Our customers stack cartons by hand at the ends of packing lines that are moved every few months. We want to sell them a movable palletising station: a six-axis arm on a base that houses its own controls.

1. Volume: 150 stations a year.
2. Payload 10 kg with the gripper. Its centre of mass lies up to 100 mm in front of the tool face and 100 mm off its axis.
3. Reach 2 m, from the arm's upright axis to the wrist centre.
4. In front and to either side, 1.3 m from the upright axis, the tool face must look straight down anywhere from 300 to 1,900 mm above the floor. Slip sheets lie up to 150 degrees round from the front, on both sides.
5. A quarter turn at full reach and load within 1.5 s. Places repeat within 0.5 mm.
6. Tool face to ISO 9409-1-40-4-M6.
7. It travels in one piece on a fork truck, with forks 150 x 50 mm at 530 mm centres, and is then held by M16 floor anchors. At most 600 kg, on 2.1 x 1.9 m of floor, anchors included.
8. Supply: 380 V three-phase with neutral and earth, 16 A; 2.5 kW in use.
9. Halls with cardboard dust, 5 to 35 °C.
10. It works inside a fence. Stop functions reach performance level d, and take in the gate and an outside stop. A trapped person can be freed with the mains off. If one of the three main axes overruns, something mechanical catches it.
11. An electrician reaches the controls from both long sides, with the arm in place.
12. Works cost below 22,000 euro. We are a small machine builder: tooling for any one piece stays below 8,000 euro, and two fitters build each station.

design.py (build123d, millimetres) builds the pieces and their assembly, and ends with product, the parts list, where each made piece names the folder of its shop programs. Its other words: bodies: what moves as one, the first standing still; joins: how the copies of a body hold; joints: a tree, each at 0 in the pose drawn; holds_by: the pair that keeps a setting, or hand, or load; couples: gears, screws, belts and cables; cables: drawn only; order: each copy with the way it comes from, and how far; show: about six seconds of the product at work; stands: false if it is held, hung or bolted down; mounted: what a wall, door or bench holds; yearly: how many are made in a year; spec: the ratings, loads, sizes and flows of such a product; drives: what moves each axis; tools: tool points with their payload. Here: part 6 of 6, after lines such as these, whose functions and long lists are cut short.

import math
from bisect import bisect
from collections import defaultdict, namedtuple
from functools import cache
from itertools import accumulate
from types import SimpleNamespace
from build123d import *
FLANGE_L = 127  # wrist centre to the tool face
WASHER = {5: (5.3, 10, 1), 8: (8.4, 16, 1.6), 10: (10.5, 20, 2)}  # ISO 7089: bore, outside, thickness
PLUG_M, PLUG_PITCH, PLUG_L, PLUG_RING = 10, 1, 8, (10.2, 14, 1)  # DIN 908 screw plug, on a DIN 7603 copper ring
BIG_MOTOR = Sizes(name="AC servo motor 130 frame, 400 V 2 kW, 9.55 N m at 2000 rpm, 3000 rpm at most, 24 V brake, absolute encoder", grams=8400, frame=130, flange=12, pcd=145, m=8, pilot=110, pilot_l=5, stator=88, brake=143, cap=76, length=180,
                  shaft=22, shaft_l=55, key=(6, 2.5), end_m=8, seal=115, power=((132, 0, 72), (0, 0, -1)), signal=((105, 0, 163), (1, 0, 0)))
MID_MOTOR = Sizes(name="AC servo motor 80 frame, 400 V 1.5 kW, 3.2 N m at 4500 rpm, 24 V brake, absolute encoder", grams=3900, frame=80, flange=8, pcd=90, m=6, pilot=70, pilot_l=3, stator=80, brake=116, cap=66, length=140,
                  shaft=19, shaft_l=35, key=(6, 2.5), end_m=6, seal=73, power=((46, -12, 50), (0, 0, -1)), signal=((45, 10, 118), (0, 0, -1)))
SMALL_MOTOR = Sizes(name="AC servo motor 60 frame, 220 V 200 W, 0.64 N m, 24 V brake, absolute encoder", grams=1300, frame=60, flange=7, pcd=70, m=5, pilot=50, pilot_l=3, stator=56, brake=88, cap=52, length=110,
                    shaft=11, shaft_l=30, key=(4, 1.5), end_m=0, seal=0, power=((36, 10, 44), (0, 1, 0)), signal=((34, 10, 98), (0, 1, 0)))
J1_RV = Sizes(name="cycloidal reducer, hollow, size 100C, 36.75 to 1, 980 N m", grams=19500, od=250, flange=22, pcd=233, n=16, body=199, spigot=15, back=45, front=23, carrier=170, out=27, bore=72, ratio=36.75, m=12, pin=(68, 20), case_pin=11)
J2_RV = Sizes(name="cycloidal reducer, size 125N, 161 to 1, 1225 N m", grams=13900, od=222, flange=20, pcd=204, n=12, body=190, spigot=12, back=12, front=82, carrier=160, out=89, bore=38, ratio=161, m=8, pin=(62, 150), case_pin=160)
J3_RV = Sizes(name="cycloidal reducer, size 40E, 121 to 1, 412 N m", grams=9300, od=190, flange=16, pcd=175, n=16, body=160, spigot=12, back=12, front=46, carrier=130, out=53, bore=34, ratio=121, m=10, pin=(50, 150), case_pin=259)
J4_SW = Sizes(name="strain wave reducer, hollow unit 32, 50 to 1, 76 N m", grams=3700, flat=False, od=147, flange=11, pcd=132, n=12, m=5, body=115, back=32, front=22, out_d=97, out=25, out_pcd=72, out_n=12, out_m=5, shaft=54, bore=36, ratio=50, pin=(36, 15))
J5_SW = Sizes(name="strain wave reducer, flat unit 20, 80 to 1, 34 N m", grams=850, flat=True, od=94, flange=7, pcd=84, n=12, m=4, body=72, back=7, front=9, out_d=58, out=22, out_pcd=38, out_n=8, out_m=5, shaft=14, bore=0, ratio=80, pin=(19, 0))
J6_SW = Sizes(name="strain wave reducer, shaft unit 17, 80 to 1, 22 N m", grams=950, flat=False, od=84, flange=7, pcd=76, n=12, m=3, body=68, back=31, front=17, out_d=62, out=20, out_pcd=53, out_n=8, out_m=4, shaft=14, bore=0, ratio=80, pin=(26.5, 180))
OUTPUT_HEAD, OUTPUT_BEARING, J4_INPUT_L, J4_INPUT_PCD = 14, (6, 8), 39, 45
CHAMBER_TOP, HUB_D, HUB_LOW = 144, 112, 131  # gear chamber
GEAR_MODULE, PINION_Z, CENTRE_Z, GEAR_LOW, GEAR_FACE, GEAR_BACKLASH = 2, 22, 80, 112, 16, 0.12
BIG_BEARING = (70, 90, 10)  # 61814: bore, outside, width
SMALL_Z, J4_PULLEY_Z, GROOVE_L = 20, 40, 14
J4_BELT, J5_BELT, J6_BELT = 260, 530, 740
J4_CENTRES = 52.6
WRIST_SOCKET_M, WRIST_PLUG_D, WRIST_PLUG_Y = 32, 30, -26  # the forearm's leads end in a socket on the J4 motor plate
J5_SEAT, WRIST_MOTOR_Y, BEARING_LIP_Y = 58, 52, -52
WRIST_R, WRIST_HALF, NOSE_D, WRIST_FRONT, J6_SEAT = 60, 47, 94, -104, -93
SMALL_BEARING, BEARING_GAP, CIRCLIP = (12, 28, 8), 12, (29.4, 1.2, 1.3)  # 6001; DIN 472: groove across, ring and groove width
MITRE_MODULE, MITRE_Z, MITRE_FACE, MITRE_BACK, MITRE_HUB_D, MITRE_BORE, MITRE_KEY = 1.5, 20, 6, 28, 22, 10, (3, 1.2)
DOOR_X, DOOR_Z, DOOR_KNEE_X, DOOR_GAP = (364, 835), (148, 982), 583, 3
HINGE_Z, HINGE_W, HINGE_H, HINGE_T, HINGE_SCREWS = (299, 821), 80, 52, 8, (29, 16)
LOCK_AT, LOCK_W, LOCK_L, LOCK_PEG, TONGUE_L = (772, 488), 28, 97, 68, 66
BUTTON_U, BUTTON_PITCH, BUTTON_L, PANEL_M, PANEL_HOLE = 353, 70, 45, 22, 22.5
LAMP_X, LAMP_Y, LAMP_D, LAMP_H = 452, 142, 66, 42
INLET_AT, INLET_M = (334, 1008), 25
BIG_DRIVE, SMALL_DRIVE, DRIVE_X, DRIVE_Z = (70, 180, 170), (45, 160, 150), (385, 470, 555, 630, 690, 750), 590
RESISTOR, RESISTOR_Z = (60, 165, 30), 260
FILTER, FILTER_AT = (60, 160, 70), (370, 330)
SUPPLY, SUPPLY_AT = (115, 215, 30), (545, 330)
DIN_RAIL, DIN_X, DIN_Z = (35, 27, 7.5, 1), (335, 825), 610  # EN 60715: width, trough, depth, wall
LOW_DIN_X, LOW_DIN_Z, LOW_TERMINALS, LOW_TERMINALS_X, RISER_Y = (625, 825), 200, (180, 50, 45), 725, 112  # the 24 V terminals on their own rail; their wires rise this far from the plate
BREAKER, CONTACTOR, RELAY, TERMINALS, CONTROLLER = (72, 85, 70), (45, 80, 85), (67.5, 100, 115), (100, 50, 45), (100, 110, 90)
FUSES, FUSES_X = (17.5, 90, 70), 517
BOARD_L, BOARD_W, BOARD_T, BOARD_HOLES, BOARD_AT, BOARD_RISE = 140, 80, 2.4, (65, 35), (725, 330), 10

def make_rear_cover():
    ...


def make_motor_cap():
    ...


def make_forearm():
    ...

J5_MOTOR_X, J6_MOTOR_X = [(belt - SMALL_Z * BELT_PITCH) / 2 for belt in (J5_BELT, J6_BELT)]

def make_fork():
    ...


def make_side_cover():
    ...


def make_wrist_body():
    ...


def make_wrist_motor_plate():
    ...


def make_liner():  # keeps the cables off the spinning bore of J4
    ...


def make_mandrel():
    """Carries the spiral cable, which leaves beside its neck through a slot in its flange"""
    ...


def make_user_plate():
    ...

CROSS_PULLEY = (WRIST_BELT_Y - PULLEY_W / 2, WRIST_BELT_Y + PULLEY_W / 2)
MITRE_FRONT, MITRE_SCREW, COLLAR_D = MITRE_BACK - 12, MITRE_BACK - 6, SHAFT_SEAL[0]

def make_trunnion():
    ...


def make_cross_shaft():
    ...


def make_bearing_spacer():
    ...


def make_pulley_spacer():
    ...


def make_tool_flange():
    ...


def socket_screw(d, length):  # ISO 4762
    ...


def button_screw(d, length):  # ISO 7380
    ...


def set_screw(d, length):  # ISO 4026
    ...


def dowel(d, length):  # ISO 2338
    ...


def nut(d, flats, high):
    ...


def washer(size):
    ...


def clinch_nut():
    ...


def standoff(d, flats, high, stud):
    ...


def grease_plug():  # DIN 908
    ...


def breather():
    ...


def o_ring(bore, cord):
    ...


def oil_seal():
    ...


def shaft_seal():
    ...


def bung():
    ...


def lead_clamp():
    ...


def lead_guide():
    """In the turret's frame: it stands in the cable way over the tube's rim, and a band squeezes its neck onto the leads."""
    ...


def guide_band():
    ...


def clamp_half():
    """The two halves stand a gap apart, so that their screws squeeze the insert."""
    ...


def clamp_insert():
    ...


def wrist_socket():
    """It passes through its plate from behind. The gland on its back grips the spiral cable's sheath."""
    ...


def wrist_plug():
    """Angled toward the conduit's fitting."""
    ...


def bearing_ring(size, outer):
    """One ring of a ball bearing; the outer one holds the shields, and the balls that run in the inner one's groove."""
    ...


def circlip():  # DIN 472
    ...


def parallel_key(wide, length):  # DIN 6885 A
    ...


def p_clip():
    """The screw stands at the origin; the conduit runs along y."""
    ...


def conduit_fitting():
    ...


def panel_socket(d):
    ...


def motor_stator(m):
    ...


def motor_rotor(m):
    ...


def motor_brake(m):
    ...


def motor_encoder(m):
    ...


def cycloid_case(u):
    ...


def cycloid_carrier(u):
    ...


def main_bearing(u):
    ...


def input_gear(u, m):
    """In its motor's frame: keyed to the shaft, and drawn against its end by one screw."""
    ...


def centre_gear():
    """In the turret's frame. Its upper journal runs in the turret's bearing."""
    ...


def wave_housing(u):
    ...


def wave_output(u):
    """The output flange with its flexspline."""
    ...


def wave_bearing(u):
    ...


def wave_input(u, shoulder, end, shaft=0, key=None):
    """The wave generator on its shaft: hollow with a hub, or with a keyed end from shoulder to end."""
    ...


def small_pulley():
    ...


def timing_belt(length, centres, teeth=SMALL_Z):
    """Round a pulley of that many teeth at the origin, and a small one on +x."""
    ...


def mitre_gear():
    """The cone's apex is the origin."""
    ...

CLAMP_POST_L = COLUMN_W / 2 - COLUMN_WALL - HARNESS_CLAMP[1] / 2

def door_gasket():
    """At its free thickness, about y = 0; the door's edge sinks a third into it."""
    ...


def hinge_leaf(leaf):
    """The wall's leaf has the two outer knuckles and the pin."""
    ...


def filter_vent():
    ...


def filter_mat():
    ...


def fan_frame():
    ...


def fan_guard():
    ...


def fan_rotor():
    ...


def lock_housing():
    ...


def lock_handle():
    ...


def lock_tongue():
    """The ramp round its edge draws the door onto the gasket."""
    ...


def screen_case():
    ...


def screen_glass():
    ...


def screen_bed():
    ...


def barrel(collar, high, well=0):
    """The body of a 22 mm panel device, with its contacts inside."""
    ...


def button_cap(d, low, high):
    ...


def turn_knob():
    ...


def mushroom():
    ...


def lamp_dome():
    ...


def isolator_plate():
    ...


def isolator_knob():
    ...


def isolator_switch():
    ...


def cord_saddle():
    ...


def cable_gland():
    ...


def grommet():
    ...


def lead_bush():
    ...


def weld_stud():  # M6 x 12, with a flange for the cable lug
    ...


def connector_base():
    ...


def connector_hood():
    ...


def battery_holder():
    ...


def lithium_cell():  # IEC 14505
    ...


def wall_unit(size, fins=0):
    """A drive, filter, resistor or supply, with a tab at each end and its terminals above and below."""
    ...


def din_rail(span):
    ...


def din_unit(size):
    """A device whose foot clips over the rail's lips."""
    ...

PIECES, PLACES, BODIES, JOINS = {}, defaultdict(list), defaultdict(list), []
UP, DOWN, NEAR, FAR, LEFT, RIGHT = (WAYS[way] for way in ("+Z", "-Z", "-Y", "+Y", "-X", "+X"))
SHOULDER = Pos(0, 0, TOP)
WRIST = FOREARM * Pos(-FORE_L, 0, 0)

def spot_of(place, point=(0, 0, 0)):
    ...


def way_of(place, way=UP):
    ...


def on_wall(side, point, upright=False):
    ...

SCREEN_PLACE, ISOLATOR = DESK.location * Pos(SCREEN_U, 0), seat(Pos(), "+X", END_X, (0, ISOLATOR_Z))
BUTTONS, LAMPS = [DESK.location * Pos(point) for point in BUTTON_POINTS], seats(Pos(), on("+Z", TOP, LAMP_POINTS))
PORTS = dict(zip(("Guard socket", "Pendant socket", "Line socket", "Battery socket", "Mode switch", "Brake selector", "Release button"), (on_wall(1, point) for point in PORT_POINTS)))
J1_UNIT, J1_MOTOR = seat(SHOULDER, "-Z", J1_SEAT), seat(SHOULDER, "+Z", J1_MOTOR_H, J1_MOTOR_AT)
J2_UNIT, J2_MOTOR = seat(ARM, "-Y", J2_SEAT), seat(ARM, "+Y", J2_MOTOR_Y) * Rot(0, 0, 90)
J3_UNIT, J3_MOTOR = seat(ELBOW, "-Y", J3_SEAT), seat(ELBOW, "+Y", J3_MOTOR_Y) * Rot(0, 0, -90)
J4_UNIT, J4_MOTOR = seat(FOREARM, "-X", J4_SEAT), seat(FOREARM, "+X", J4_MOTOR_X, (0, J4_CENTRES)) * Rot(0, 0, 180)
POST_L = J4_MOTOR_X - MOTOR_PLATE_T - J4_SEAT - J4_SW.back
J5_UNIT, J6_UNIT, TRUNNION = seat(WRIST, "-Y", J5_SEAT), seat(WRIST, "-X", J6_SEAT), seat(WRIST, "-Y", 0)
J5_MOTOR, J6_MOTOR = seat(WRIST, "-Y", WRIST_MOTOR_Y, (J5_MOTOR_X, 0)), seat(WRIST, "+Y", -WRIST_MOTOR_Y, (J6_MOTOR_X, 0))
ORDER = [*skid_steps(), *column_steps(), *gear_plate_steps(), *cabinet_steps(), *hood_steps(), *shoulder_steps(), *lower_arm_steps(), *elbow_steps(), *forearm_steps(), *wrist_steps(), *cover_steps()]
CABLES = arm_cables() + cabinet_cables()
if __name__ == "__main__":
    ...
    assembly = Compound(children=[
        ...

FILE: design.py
        PLACES["Motor cap"][0] * make_motor_cap(),  # Motor cap-1
        PLACES["Forearm"][0] * make_forearm(),  # Forearm-1
        PLACES["Liner"][0] * make_liner(),  # Liner-1
        PLACES["Fork"][0] * make_fork(),  # Fork-1
        PLACES["Mandrel"][0] * make_mandrel(),  # Mandrel-1
        PLACES["Wrist body"][0] * make_wrist_body(),  # Wrist body-1
        PLACES["Trunnion"][0] * make_trunnion(),  # Trunnion-1
        PLACES["Cross shaft"][0] * make_cross_shaft(),  # Cross shaft-1
        PLACES["Bearing spacer"][0] * make_bearing_spacer(),  # Bearing spacer-1
        PLACES["Pulley spacer"][0] * make_pulley_spacer(),  # Pulley spacer-1
        PLACES["Tool flange"][0] * make_tool_flange(),  # Tool flange-1
        *[at * make_wrist_motor_plate() for at in PLACES["Wrist motor plate"]],  # Wrist motor plate
        PLACES["User plate"][0] * make_user_plate(),  # User plate-1
        *[at * make_side_cover() for at in PLACES["Side cover"]],  # Side cover
        PLACES["Rear cover"][0] * make_rear_cover(),  # Rear cover-1
        *[at * weld_stud() for at in PLACES["Earth stud"]],  # Earth stud
        *[at * nut(6, 10, 5.2) for at in PLACES["Nut M6"]],  # Nut M6
        PLACES["Lead bush"][0] * lead_bush(),  # Lead bush-1
        *[at * standoff(6, 10, CLAMP_POST_L, 10) for at in PLACES["Clamp post"]],  # Clamp post
        *[at * clamp_half() for at in PLACES["Harness clamp half"]],  # Harness clamp half
        PLACES["Harness clamp insert"][0] * clamp_insert(),  # Harness clamp insert-1
        PLACES["Connector base"][0] * connector_base(),  # Connector base-1
        PLACES["Connector hood"][0] * connector_hood(),  # Connector hood-1
        PLACES["Battery holder"][0] * battery_holder(),  # Battery holder-1
        *[at * lithium_cell() for at in PLACES["Battery cell"]],  # Battery cell
        *[at * wall_unit(BIG_DRIVE, 15) for at in PLACES["Large drive"]],  # Large drive
        *[at * wall_unit(SMALL_DRIVE, 13) for at in PLACES["Small drive"]],  # Small drive
        *[at * wall_unit(RESISTOR) for at in PLACES["Braking resistor"]],  # Braking resistor
        PLACES["Mains filter"][0] * wall_unit(FILTER),  # Mains filter-1
        PLACES["Power supply"][0] * wall_unit(SUPPLY),  # Power supply-1
        PLACES["Mounting rail"][0] * din_rail(DIN_X),  # Mounting rail-1
        PLACES["Terminal rail"][0] * din_rail(LOW_DIN_X),  # Terminal rail-1
        PLACES["Control terminals"][0] * din_unit(LOW_TERMINALS),  # Control terminals-1
        PLACES["Breaker"][0] * din_unit(BREAKER),  # Breaker-1
        *[at * din_unit(CONTACTOR) for at in PLACES["Contactor"]],  # Contactor
        PLACES["Fuse module"][0] * din_unit(FUSES),  # Fuse module-1
        PLACES["Safety relay"][0] * din_unit(RELAY),  # Safety relay-1
        PLACES["Terminal block"][0] * din_unit(TERMINALS),  # Terminal block-1
        PLACES["Controller"][0] * din_unit(CONTROLLER),  # Controller-1
        *[at * standoff(3, 5.5, BOARD_RISE, 6) for at in PLACES["Board standoff"]],  # Board standoff
        *[at * door_gasket() for at in PLACES["Door gasket"]],  # Door gasket
        *[at * clinch_nut() for at in PLACES["Clinch nut"]],  # Clinch nut
        PLACES["Grommet"][0] * grommet(),  # Grommet-1
        PLACES["Screen case"][0] * screen_case(),  # Screen case-1
        PLACES["Screen bed"][0] * screen_bed(),  # Screen bed-1
        PLACES["Screen glass"][0] * screen_glass(),  # Screen glass-1
        PLACES["Stop button body"][0] * barrel(30, 14, 20),  # Stop button body-1
        PLACES["Stop button cap"][0] * mushroom(),  # Stop button cap-1
        PLACES["Halt button body"][0] * barrel(30, 14, 22),  # Halt button body-1
        PLACES["Halt button cap"][0] * button_cap(22, 4, 19),  # Halt button cap-1
        *[at * barrel(25, 3, 18) for at in PLACES["Push button body"]],  # Push button body
        *[at * button_cap(18, -7, 4) for at in PLACES["Push button cap"]],  # Push button cap
        *[at * nut(PANEL_M, 27, 5) for at in PLACES["Ring nut"]],  # Ring nut
        PLACES["Red lamp body"][0] * barrel(LAMP_D, 5),  # Red lamp body-1
        PLACES["Red lamp cap"][0] * lamp_dome(),  # Red lamp cap-1
        PLACES["Green lamp body"][0] * barrel(LAMP_D, 5),  # Green lamp body-1
        PLACES["Green lamp cap"][0] * lamp_dome(),  # Green lamp cap-1
        PLACES["Isolator plate"][0] * isolator_plate(),  # Isolator plate-1
        PLACES["Isolator knob"][0] * isolator_knob(),  # Isolator knob-1
        PLACES["Isolator switch"][0] * isolator_switch(),  # Isolator switch-1
        *[at * cord_saddle() for at in PLACES["Cord saddle"]],  # Cord saddle
        PLACES["Inlet gland"][0] * cable_gland(),  # Inlet gland-1
        PLACES["Gland nut"][0] * nut(INLET_M, 32, 6),  # Gland nut-1
        PLACES["Guard socket"][0] * barrel(28, 10, 18),  # Guard socket-1
        PLACES["Pendant socket"][0] * barrel(28, 10, 18),  # Pendant socket-1
        PLACES["Line socket"][0] * barrel(28, 10, 18),  # Line socket-1
        PLACES["Battery socket"][0] * barrel(28, 10, 18),  # Battery socket-1
        PLACES["Mode switch body"][0] * barrel(28, 10, 18),  # Mode switch body-1
        PLACES["Mode switch cap"][0] * turn_knob(),  # Mode switch cap-1
        PLACES["Brake selector body"][0] * barrel(28, 10, 18),  # Brake selector body-1
        PLACES["Brake selector cap"][0] * turn_knob(),  # Brake selector cap-1
        PLACES["Release button body"][0] * barrel(28, 10, 18),  # Release button body-1
        PLACES["Release button cap"][0] * button_cap(18, 0, 7),  # Release button cap-1
        *[at * filter_vent() for at in PLACES["Vent"]],  # Vent
        *[at * filter_mat() for at in PLACES["Vent mat"]],  # Vent mat
        *[at * fan_frame() for at in PLACES["Fan frame"]],  # Fan frame
        *[at * fan_rotor() for at in PLACES["Fan rotor"]],  # Fan rotor
        *[at * fan_guard() for at in PLACES["Fan guard"]],  # Fan guard
        *[at * lock_housing() for at in PLACES["Lock housing"]],  # Lock housing
        *[at * lock_handle() for at in PLACES["Lock handle"]],  # Lock handle
        *[at * hinge_leaf(1) for at in PLACES["Hinge door leaf"]],  # Hinge door leaf
        *[at * hinge_leaf(-1) for at in PLACES["Hinge wall leaf"]],  # Hinge wall leaf
        *[at * lock_tongue() for at in PLACES["Lock tongue"]],  # Lock tongue
        *[at * bearing_ring(BIG_BEARING, True) for at in PLACES["Thin bearing outer ring"]],  # Thin bearing outer ring
        *[at * bearing_ring(BIG_BEARING, False) for at in PLACES["Thin bearing inner ring"]],  # Thin bearing inner ring
        PLACES["J1 centre gear"][0] * centre_gear(),  # J1 centre gear-1
        PLACES["Oil seal"][0] * oil_seal(),  # Oil seal-1
        PLACES["Lead guide"][0] * lead_guide(),  # Lead guide-1
        PLACES["Guide band"][0] * guide_band(),  # Guide band-1
        PLACES["O-ring 59.5x2.5"][0] * o_ring(59.5, 2.5),  # O-ring 59.5x2.5-1
        PLACES["J1 reducer case"][0] * cycloid_case(J1_RV),  # J1 reducer case-1
        PLACES["J1 reducer carrier"][0] * cycloid_carrier(J1_RV),  # J1 reducer carrier-1
        *[at * main_bearing(J1_RV) for at in PLACES["J1 main bearing"]],  # J1 main bearing
        PLACES["O-ring 194.5x2.5"][0] * o_ring(194.5, 2.5),  # O-ring 194.5x2.5-1
        PLACES["O-ring 100x2.5"][0] * o_ring(100, 2.5),  # O-ring 100x2.5-1
        *[at * washer(PLUG_RING) for at in PLACES["Copper ring"]],  # Copper ring
        *[at * grease_plug() for at in PLACES["Grease plug"]],  # Grease plug
        *[at * p_clip() for at in PLACES["Conduit clip"]],  # Conduit clip
        *[at * motor_stator(BIG_MOTOR) for at in PLACES["Motor 130 stator"]],  # Motor 130 stator
        *[at * motor_rotor(BIG_MOTOR) for at in PLACES["Motor 130 rotor"]],  # Motor 130 rotor
        *[at * motor_brake(BIG_MOTOR) for at in PLACES["Motor 130 brake"]],  # Motor 130 brake
        *[at * motor_encoder(BIG_MOTOR) for at in PLACES["Motor 130 encoder"]],  # Motor 130 encoder
        *[at * o_ring(115, 2) for at in PLACES["O-ring 115x2"]],  # O-ring 115x2
        *[at * o_ring(45, 2.5) for at in PLACES["O-ring 45x2.5"]],  # O-ring 45x2.5
        *[at * o_ring(12, 2.5) for at in PLACES["O-ring 12x2.5"]],  # O-ring 12x2.5
        PLACES["J2 input gear"][0] * input_gear(J2_RV, BIG_MOTOR),  # J2 input gear-1
        PLACES["J2 reducer case"][0] * cycloid_case(J2_RV),  # J2 reducer case-1
        PLACES["J2 reducer carrier"][0] * cycloid_carrier(J2_RV),  # J2 reducer carrier-1
        *[at * main_bearing(J2_RV) for at in PLACES["J2 main bearing"]],  # J2 main bearing
        PLACES["O-ring 185.5x2.5"][0] * o_ring(185.5, 2.5),  # O-ring 185.5x2.5-1
        *[at * washer(WASHER[8]) for at in PLACES["Washer M8"]],  # Washer M8
        PLACES["J4 reducer housing"][0] * wave_housing(J4_SW),  # J4 reducer housing-1
        PLACES["J4 output bearing"][0] * wave_bearing(J4_SW),  # J4 output bearing-1
        PLACES["J4 flexspline"][0] * wave_output(J4_SW),  # J4 flexspline-1
        PLACES["J4 wave generator"][0] * wave_input(J4_SW, -J4_INPUT_L, -J4_INPUT_L),  # J4 wave generator-1
        *[at * standoff(5, 8, POST_L, 8) for at in PLACES["Motor post"]],  # Motor post
        PLACES["J3 input gear"][0] * input_gear(J3_RV, MID_MOTOR),  # J3 input gear-1
        PLACES["J3 reducer case"][0] * cycloid_case(J3_RV),  # J3 reducer case-1
        PLACES["J3 reducer carrier"][0] * cycloid_carrier(J3_RV),  # J3 reducer carrier-1
        *[at * main_bearing(J3_RV) for at in PLACES["J3 main bearing"]],  # J3 main bearing
        PLACES["O-ring 155.5x2.5"][0] * o_ring(155.5, 2.5),  # O-ring 155.5x2.5-1
        PLACES["Motor 80 stator"][0] * motor_stator(MID_MOTOR),  # Motor 80 stator-1
        PLACES["Motor 80 rotor"][0] * motor_rotor(MID_MOTOR),  # Motor 80 rotor-1
        PLACES["Motor 80 brake"][0] * motor_brake(MID_MOTOR),  # Motor 80 brake-1
        PLACES["Motor 80 encoder"][0] * motor_encoder(MID_MOTOR),  # Motor 80 encoder-1
        PLACES["O-ring 73x2"][0] * o_ring(73, 2),  # O-ring 73x2-1
        *[at * motor_stator(SMALL_MOTOR) for at in PLACES["Motor 60 stator"]],  # Motor 60 stator
        *[at * motor_rotor(SMALL_MOTOR) for at in PLACES["Motor 60 rotor"]],  # Motor 60 rotor
        *[at * motor_brake(SMALL_MOTOR) for at in PLACES["Motor 60 brake"]],  # Motor 60 brake
        *[at * motor_encoder(SMALL_MOTOR) for at in PLACES["Motor 60 encoder"]],  # Motor 60 encoder
        *[at * small_pulley() for at in PLACES["Small pulley"]],  # Small pulley
        PLACES["J4 belt"][0] * timing_belt(J4_BELT, J4_CENTRES, J4_PULLEY_Z),  # J4 belt-1
        PLACES["Wrist socket"][0] * wrist_socket(),  # Wrist socket-1
        PLACES["Wrist socket nut"][0] * nut(WRIST_SOCKET_M, 36, 4),  # Wrist socket nut-1
        PLACES["Wrist plug"][0] * wrist_plug(),  # Wrist plug-1
        PLACES["Conduit fitting"][0] * conduit_fitting(),  # Conduit fitting-1
        PLACES["Breather"][0] * breather(),  # Breather-1
        *[at * washer(WASHER[10]) for at in PLACES["Washer M10"]],  # Washer M10
        *[at * dowel(4, 10) for at in PLACES["Dowel 4x10"]],  # Dowel 4x10
        *[at * dowel(6, 16) for at in PLACES["Dowel 6x16"]],  # Dowel 6x16
        *[at * dowel(10, 20) for at in PLACES["Dowel 10x20"]],  # Dowel 10x20
        *[at * bung() for at in PLACES["Bung"]],  # Bung
        PLACES["Lead clamp"][0] * lead_clamp(),  # Lead clamp-1
        *[at * washer(WASHER[5]) for at in PLACES["Washer M5"]],  # Washer M5
        PLACES["J5 reducer housing"][0] * wave_housing(J5_SW),  # J5 reducer housing-1
        PLACES["J5 output bearing"][0] * wave_bearing(J5_SW),  # J5 output bearing-1
        PLACES["J5 flexspline"][0] * wave_output(J5_SW),  # J5 flexspline-1
        PLACES["J5 wave generator"][0] * wave_input(J5_SW, J5_SEAT - CROSS_PULLEY[0], J5_SEAT - CROSS_PULLEY[1], SMALL_MOTOR.shaft, SMALL_MOTOR.key),  # J5 wave generator-1
        PLACES["J6 reducer housing"][0] * wave_housing(J6_SW),  # J6 reducer housing-1
        PLACES["J6 output bearing"][0] * wave_bearing(J6_SW),  # J6 output bearing-1
        PLACES["J6 flexspline"][0] * wave_output(J6_SW),  # J6 flexspline-1
        PLACES["J6 wave generator"][0] * wave_input(J6_SW, J6_SEAT + MITRE_BACK, J6_SEAT + MITRE_FRONT, MITRE_BORE, MITRE_KEY),  # J6 wave generator-1
        *[at * mitre_gear() for at in PLACES["Mitre gear"]],  # Mitre gear
        *[at * bearing_ring(SMALL_BEARING, True) for at in PLACES["Shaft bearing outer ring"]],  # Shaft bearing outer ring
        *[at * bearing_ring(SMALL_BEARING, False) for at in PLACES["Shaft bearing inner ring"]],  # Shaft bearing inner ring
        PLACES["Key 3x8"][0] * parallel_key(3, 8),  # Key 3x8-1
        PLACES["Key 4x12"][0] * parallel_key(4, 12),  # Key 4x12-1
        PLACES["Circlip"][0] * circlip(),  # Circlip-1
        PLACES["Shaft seal"][0] * shaft_seal(),  # Shaft seal-1
        PLACES["O-ring 45.5x2.5"][0] * o_ring(45.5, 2.5),  # O-ring 45.5x2.5-1
        PLACES["O-ring 53.5x2.5"][0] * o_ring(53.5, 2.5),  # O-ring 53.5x2.5-1
        PLACES["O-ring 63.5x2.5"][0] * o_ring(63.5, 2.5),  # O-ring 63.5x2.5-1
        PLACES["J5 belt"][0] * timing_belt(J5_BELT, J5_MOTOR_X),  # J5 belt-1
        PLACES["J6 belt"][0] * timing_belt(J6_BELT, J6_MOTOR_X),  # J6 belt-1
        PLACES["Tool socket"][0] * panel_socket(20),  # Tool socket-1
        PLACES["Tool socket nut"][0] * nut(20, 23, 3),  # Tool socket nut-1
        *[at * panel_socket(10) for at in PLACES["Sensor socket"]],  # Sensor socket
        *[at * nut(10, 13, 3) for at in PLACES["Sensor socket nut"]],  # Sensor socket nut
        *[at * socket_screw(4, 12) for at in PLACES["Black screw M4x12"]],  # Black screw M4x12
        *[at * socket_screw(5, 16) for at in PLACES["Black screw M5x16"]],  # Black screw M5x16
        *[at * socket_screw(6, 16) for at in PLACES["Black screw M6x16"]],  # Black screw M6x16
        *[at * socket_screw(8, 25) for at in PLACES["Black screw M8x25"]],  # Black screw M8x25
        *[at * socket_screw(10, 30) for at in PLACES["Black screw M10x30"]],  # Black screw M10x30
        *[at * socket_screw(16, 35) for at in PLACES["Black screw M16x35"]],  # Black screw M16x35

        *[at * button_screw(4, 6) for at in PLACES["Button screw M4x6"]],  # Button screw M4x6
        *[at * socket_screw(3, 6) for at in PLACES["Screw M3x6"]],  # Screw M3x6
        *[at * socket_screw(3, 12) for at in PLACES["Screw M3x12"]],  # Screw M3x12
        *[at * socket_screw(3, 14) for at in PLACES["Screw M3x14"]],  # Screw M3x14
        *[at * socket_screw(4, 6) for at in PLACES["Screw M4x6"]],  # Screw M4x6
        *[at * socket_screw(4, 8) for at in PLACES["Screw M4x8"]],  # Screw M4x8
        *[at * socket_screw(4, 12) for at in PLACES["Screw M4x12"]],  # Screw M4x12
        *[at * socket_screw(4, 14) for at in PLACES["Screw M4x14"]],  # Screw M4x14
        *[at * socket_screw(4, 20) for at in PLACES["Screw M4x20"]],  # Screw M4x20
        *[at * socket_screw(4, 25) for at in PLACES["Screw M4x25"]],  # Screw M4x25
        *[at * socket_screw(4, 35) for at in PLACES["Screw M4x35"]],  # Screw M4x35
        *[at * socket_screw(5, 8) for at in PLACES["Screw M5x8"]],  # Screw M5x8
        *[at * socket_screw(5, 12) for at in PLACES["Screw M5x12"]],  # Screw M5x12
        *[at * socket_screw(5, 16) for at in PLACES["Screw M5x16"]],  # Screw M5x16
        *[at * socket_screw(5, 20) for at in PLACES["Screw M5x20"]],  # Screw M5x20
        *[at * socket_screw(5, 22) for at in PLACES["Screw M5x22"]],  # Screw M5x22
        *[at * socket_screw(5, 25) for at in PLACES["Screw M5x25"]],  # Screw M5x25
        *[at * socket_screw(6, 10) for at in PLACES["Screw M6x10"]],  # Screw M6x10
        *[at * socket_screw(6, 12) for at in PLACES["Screw M6x12"]],  # Screw M6x12
        PLACES["Screw M6x45"][0] * socket_screw(6, 45),  # Screw M6x45-1
        *[at * socket_screw(6, 90) for at in PLACES["Screw M6x90"]],  # Screw M6x90
        PLACES["Screw M8x20"][0] * socket_screw(8, 20),  # Screw M8x20-1
        *[at * socket_screw(8, 30) for at in PLACES["Screw M8x30"]],  # Screw M8x30
        *[at * socket_screw(8, 35) for at in PLACES["Screw M8x35"]],  # Screw M8x35
        *[at * socket_screw(8, 40) for at in PLACES["Screw M8x40"]],  # Screw M8x40
        PLACES["Screw M8x50"][0] * socket_screw(8, 50),  # Screw M8x50-1
        *[at * socket_screw(10, 40) for at in PLACES["Screw M10x40"]],  # Screw M10x40
        *[at * socket_screw(12, 25) for at in PLACES["Screw M12x25"]],  # Screw M12x25
        *[at * socket_screw(12, 35) for at in PLACES["Screw M12x35"]],  # Screw M12x35
        *[at * set_screw(4, 4) for at in PLACES["Set screw M4x4"]],  # Set screw M4x4
        *[at * set_screw(4, 6) for at in PLACES["Set screw M4x6"]],  # Set screw M4x6
        PLACES["Set screw M8x6"][0] * set_screw(8, 6),  # Set screw M8x6-1
        PLACES["Set screw M8x12"][0] * set_screw(8, 12),  # Set screw M8x12-1
    ])


def hinge(name, base, moves, place, axis, span=None, **more):
    return {"name": name, "type": "hinge", "on": base, "moves": moves, "at": spot_of(place), "axis": list(axis), **({"range": list(span)} if span else {}), **more}


def idler(name, base, place, axis):
    return hinge(name, base, name, place, axis)


def reduced(follows, joint, ratio, *between):
    return {"follows": follows, "drive": joint, "ratio": ratio, "between": list(between), "unit": True}


def drive(joint, motor_copy, rated, peak, speed, **more):
    return {"joint": joint, "by": [motor_copy.format("stator"), motor_copy.format("rotor")], "rated": rated, "peak": peak, "speed": speed, "brake": True, **more}


product = {
    "name": "Six-axis palletising station on a cabinet base",
    "yearly": 150,
    "pieces": PIECES,
    "bodies": dict(BODIES),
    "joins": JOINS,
    "joints": [
        # The stops lie beyond the ranges: J1 at 172.6 each way, J2 at -82 and 162, J3 at -138 and 79. Folded, the fork would meet the turret at 85, past the cup's whole stroke.
        # The controller's zones keep the arm off the skid, the pedestal and the cabinet, which J2 and J3 could reach.
        hinge("J1", "stand", "turret", J1_UNIT, UP, (-170, 170)),
        hinge("J2", "turret", "lower arm", J2_UNIT, NEAR, (-80, 160)),
        hinge("J3", "lower arm", "elbow", J3_UNIT, NEAR, (-97, 78)),
        hinge("J4", "elbow", "forearm", J4_UNIT, LEFT, (-360, 360)),
        hinge("J5", "forearm", "wrist", WRIST, NEAR, (-120, 120)),
        hinge("J6", "wrist", "flange", J6_UNIT, LEFT, (-360, 360)),
        idler("J1 centre gear", "turret", SHOULDER * Pos(0, 0, HUB_LOW), UP),
        idler("J1 rotor", "turret", J1_MOTOR, UP),
        idler("J2 rotor", "turret", J2_MOTOR, NEAR),
        idler("J3 rotor", "elbow", J3_MOTOR, NEAR),
        idler("J4 input", "elbow", J4_UNIT, LEFT),
        idler("J4 rotor", "elbow", J4_MOTOR, LEFT),
        idler("J5 input", "forearm", J5_UNIT, NEAR),
        idler("J5 rotor", "forearm", J5_MOTOR, NEAR),
        idler("J6 input", "wrist", J6_UNIT, LEFT),
        idler("cross shaft", "wrist", TRUNNION * Pos(0, 0, WRIST_HALF), NEAR),
        idler("J6 rotor", "forearm", J6_MOTOR, NEAR),
        *[joint for name, side, k in (("near", -1, 1), ("far", 1, 2)) for joint in (
            hinge(f"{name} door", "stand", f"{name} door", on_wall(side, (DOOR_X[0], HINGE_Z[0])) * Pos(0, 0, HINGE_T), (0, 0, side), (0, 180), after={f"{name} lock": 90}),
            hinge(f"{name} lock", f"{name} door", f"{name} lock", on_wall(side, LOCK_AT), NEAR, (0, 90), holds_by=[f"Lock housing-{k}", f"Lock handle-{k}"]))],
        hinge("isolator", "stand", "isolator", ISOLATOR, RIGHT, (0, 90), holds_by=["Isolator plate-1", "Isolator knob-1"]),
        *[hinge(name.lower(), "stand", name.lower(), PORTS[name], FAR, (0, span), holds_by=[f"{name} body-1", f"{name} cap-1"]) for name, span in (("Mode switch", 90), ("Brake selector", 180))],
        {"name": "stop button", "type": "slide", "on": "stand", "moves": "stop button", "at": spot_of(BUTTONS[0]), "axis": way_of(BUTTONS[0], DOWN), "range": [0, 5], "holds_by": ["Stop button body-1", "Stop button cap-1"]},
    ],
    "couples": [
        reduced("J1 centre gear", "J1", J1_RV.ratio, "J1 centre gear-1", "J1 reducer carrier-1"),
        {"follows": "J1 rotor", "drive": "J1 centre gear", "ratio": -CENTRE_Z / PINION_Z, "between": ["Pinion-1", "J1 centre gear-1"]},
        reduced("J2 rotor", "J2", J2_RV.ratio, "J2 input gear-1", "J2 reducer carrier-1"),
        reduced("J3 rotor", "J3", -J3_RV.ratio, "J3 input gear-1", "J3 reducer carrier-1"),
        reduced("J4 input", "J4", -J4_SW.ratio, "J4 wave generator-1", "J4 flexspline-1"),
        {"follows": "J4 rotor", "drive": "J4 input", "between": ["Small pulley-1", "J4 pulley-1"], "belt": "J4 belt-1"},
        reduced("J5 input", "J5", -J5_SW.ratio, "J5 wave generator-1", "J5 flexspline-1"),
        {"follows": "J5 rotor", "drive": "J5 input", "between": ["Small pulley-4", "Small pulley-2"], "belt": "J5 belt-1"},
        reduced("J6 input", "J6", -J6_SW.ratio, "J6 wave generator-1", "J6 flexspline-1"),
        {"follows": "cross shaft", "drive": "J6 input", "ratio": -1, "between": ["Mitre gear-2", "Mitre gear-1"]},
        # Turning J5 also turns this belt, and the J6 motor makes up for it
        {"follows": "J6 rotor", "drive": "cross shaft", "between": ["Small pulley-5", "Small pulley-3"], "belt": "J6 belt-1"},
    ],
    "drives": [
        drive("J1", "Motor 130 {}-1", 680, 2000, 122),
        drive("J2", "Motor 130 {}-2", 1225, 2450, 74),
        drive("J3", "Motor 80 {}-1", 308, 920, 223),
        drive("J4", "Motor 60 {}-1", 45, 130, 168),
        drive("J5", "Motor 60 {}-2", 34, 74, 270),
        drive("J6", "Motor 60 {}-3", 22, 43, 337, **{"with": "J5"}),
    ],
    "tools": [{"on": "Tool flange-1", "at": spot_of(WRIST, (-FLANGE_L, 0, 0)), "payload_kg": 10}],
    # Electrics
    #   380 V three-phase, neutral and earth, 16 A: inlet gland, isolator, breaker, mains filter, two contactors in series, terminals. All have four poles, so the neutral goes with the phases.
    #     The mains terminals use 15 of their 16 ways: three for each phase, two for the neutral, four for earth.
    #     From there one lead feeds each drive: J1 to J3 at 380 V (6 A, 18 A peak), each with its own braking resistor; J4 to J6 at 220 V (2.8 A, 9 A peak), with built-in ones.
    #   24 V, 14.6 A, from the power supply ahead of the contactors, through the fuse module (4 A a channel) and the control terminals (28 of 32 ways, with 0 V and the brakes' returns):
    #     controller, touch panel and fans; safety relay; the logic of the six drives, which so stay awake through a stop; brake board.
    #   Earth: a stud and a wire each on gear plate, cabinet, doors, skid, column, hood and side panels. The earth cores of the motors' leads earth the arm.
    #   3.6 V from the two cells on the column: keeps the turns of the six encoders. If they are lost, the zero holes find each axis again.
    #   Motors: each has a power lead with its brake pair, and an encoder lead; both run from its drive through the connector on the column, those of J5 and J6 also through the wrist plug and the spiral cable.
    #   Safety relay, two channels each: stop button; outside stop, and fence gate or light curtain (guard socket); the pendant's stop, and its enabling switch (pendant socket); mode switch.
    #     In automatic mode the guard must be shut; in teach mode the enabling switch must be held, and the controller keeps to 250 mm/s.
    #     In automatic mode only a button outside the fence resets it, through the guard socket, since the desk lies in the arm's reach; the line socket then starts the cycle.
    #     The white reset button on the desk acts in teach mode alone. Either needs the mirror contacts to show both contactors open.
    #   A stop is of category 1: the relay tells the controller at once, the drives brake the axes and close their brakes;
    #     after 0.8 s it cuts the brakes' supply, and after 1 s safe torque off in all six drives and both contactors. It also cuts that supply whenever the drives are off.
    #   Brakes (3 A in all): one channel each of the brake board, switched by its own drive's brake output and clamped at 28 V, so that it closes at its rated speed.
    #     To free someone, the brake selector picks one axis, and the release button opens that brake while it is held, past the relay. With the mains off, the 24 V battery that is delivered with the station plugs into the battery socket.
    #   Lamps: two more channels, switched by the controller. The halt button, the other white buttons, the line socket and the sockets on the fork go to its inputs and outputs.
    "cables": CABLES,
    "order": ORDER,
    "show": [
        {"move": {"J2": 28, "J3": 8, "J5": 54}, "seconds": 1.2},
        {"move": {"J2": 5, "J3": 0, "J5": 85}, "seconds": 0.8},
        {"move": {"J1": 90, "J6": 90}, "seconds": 1.2},
        {"move": {"J2": 42, "J3": 22, "J5": 26}, "seconds": 1},
        {"move": {"J1": 30, "J2": 0, "J3": -15, "J4": 180, "J5": -60, "J6": -90}, "seconds": 1.4},
        {"move": {"J1": 0, "J3": 0, "J4": 0, "J5": 0, "J6": 0}, "seconds": 1.2},
    ],
    "stands": False,
    "mounted": [f"Anchor lug-{k}" for k in range(1, 5)],
    "spec": {"grams": 540000, "volts": 380, "watts": 2500, "mates": [["Tool flange-1", "PCD 40"]]},
}
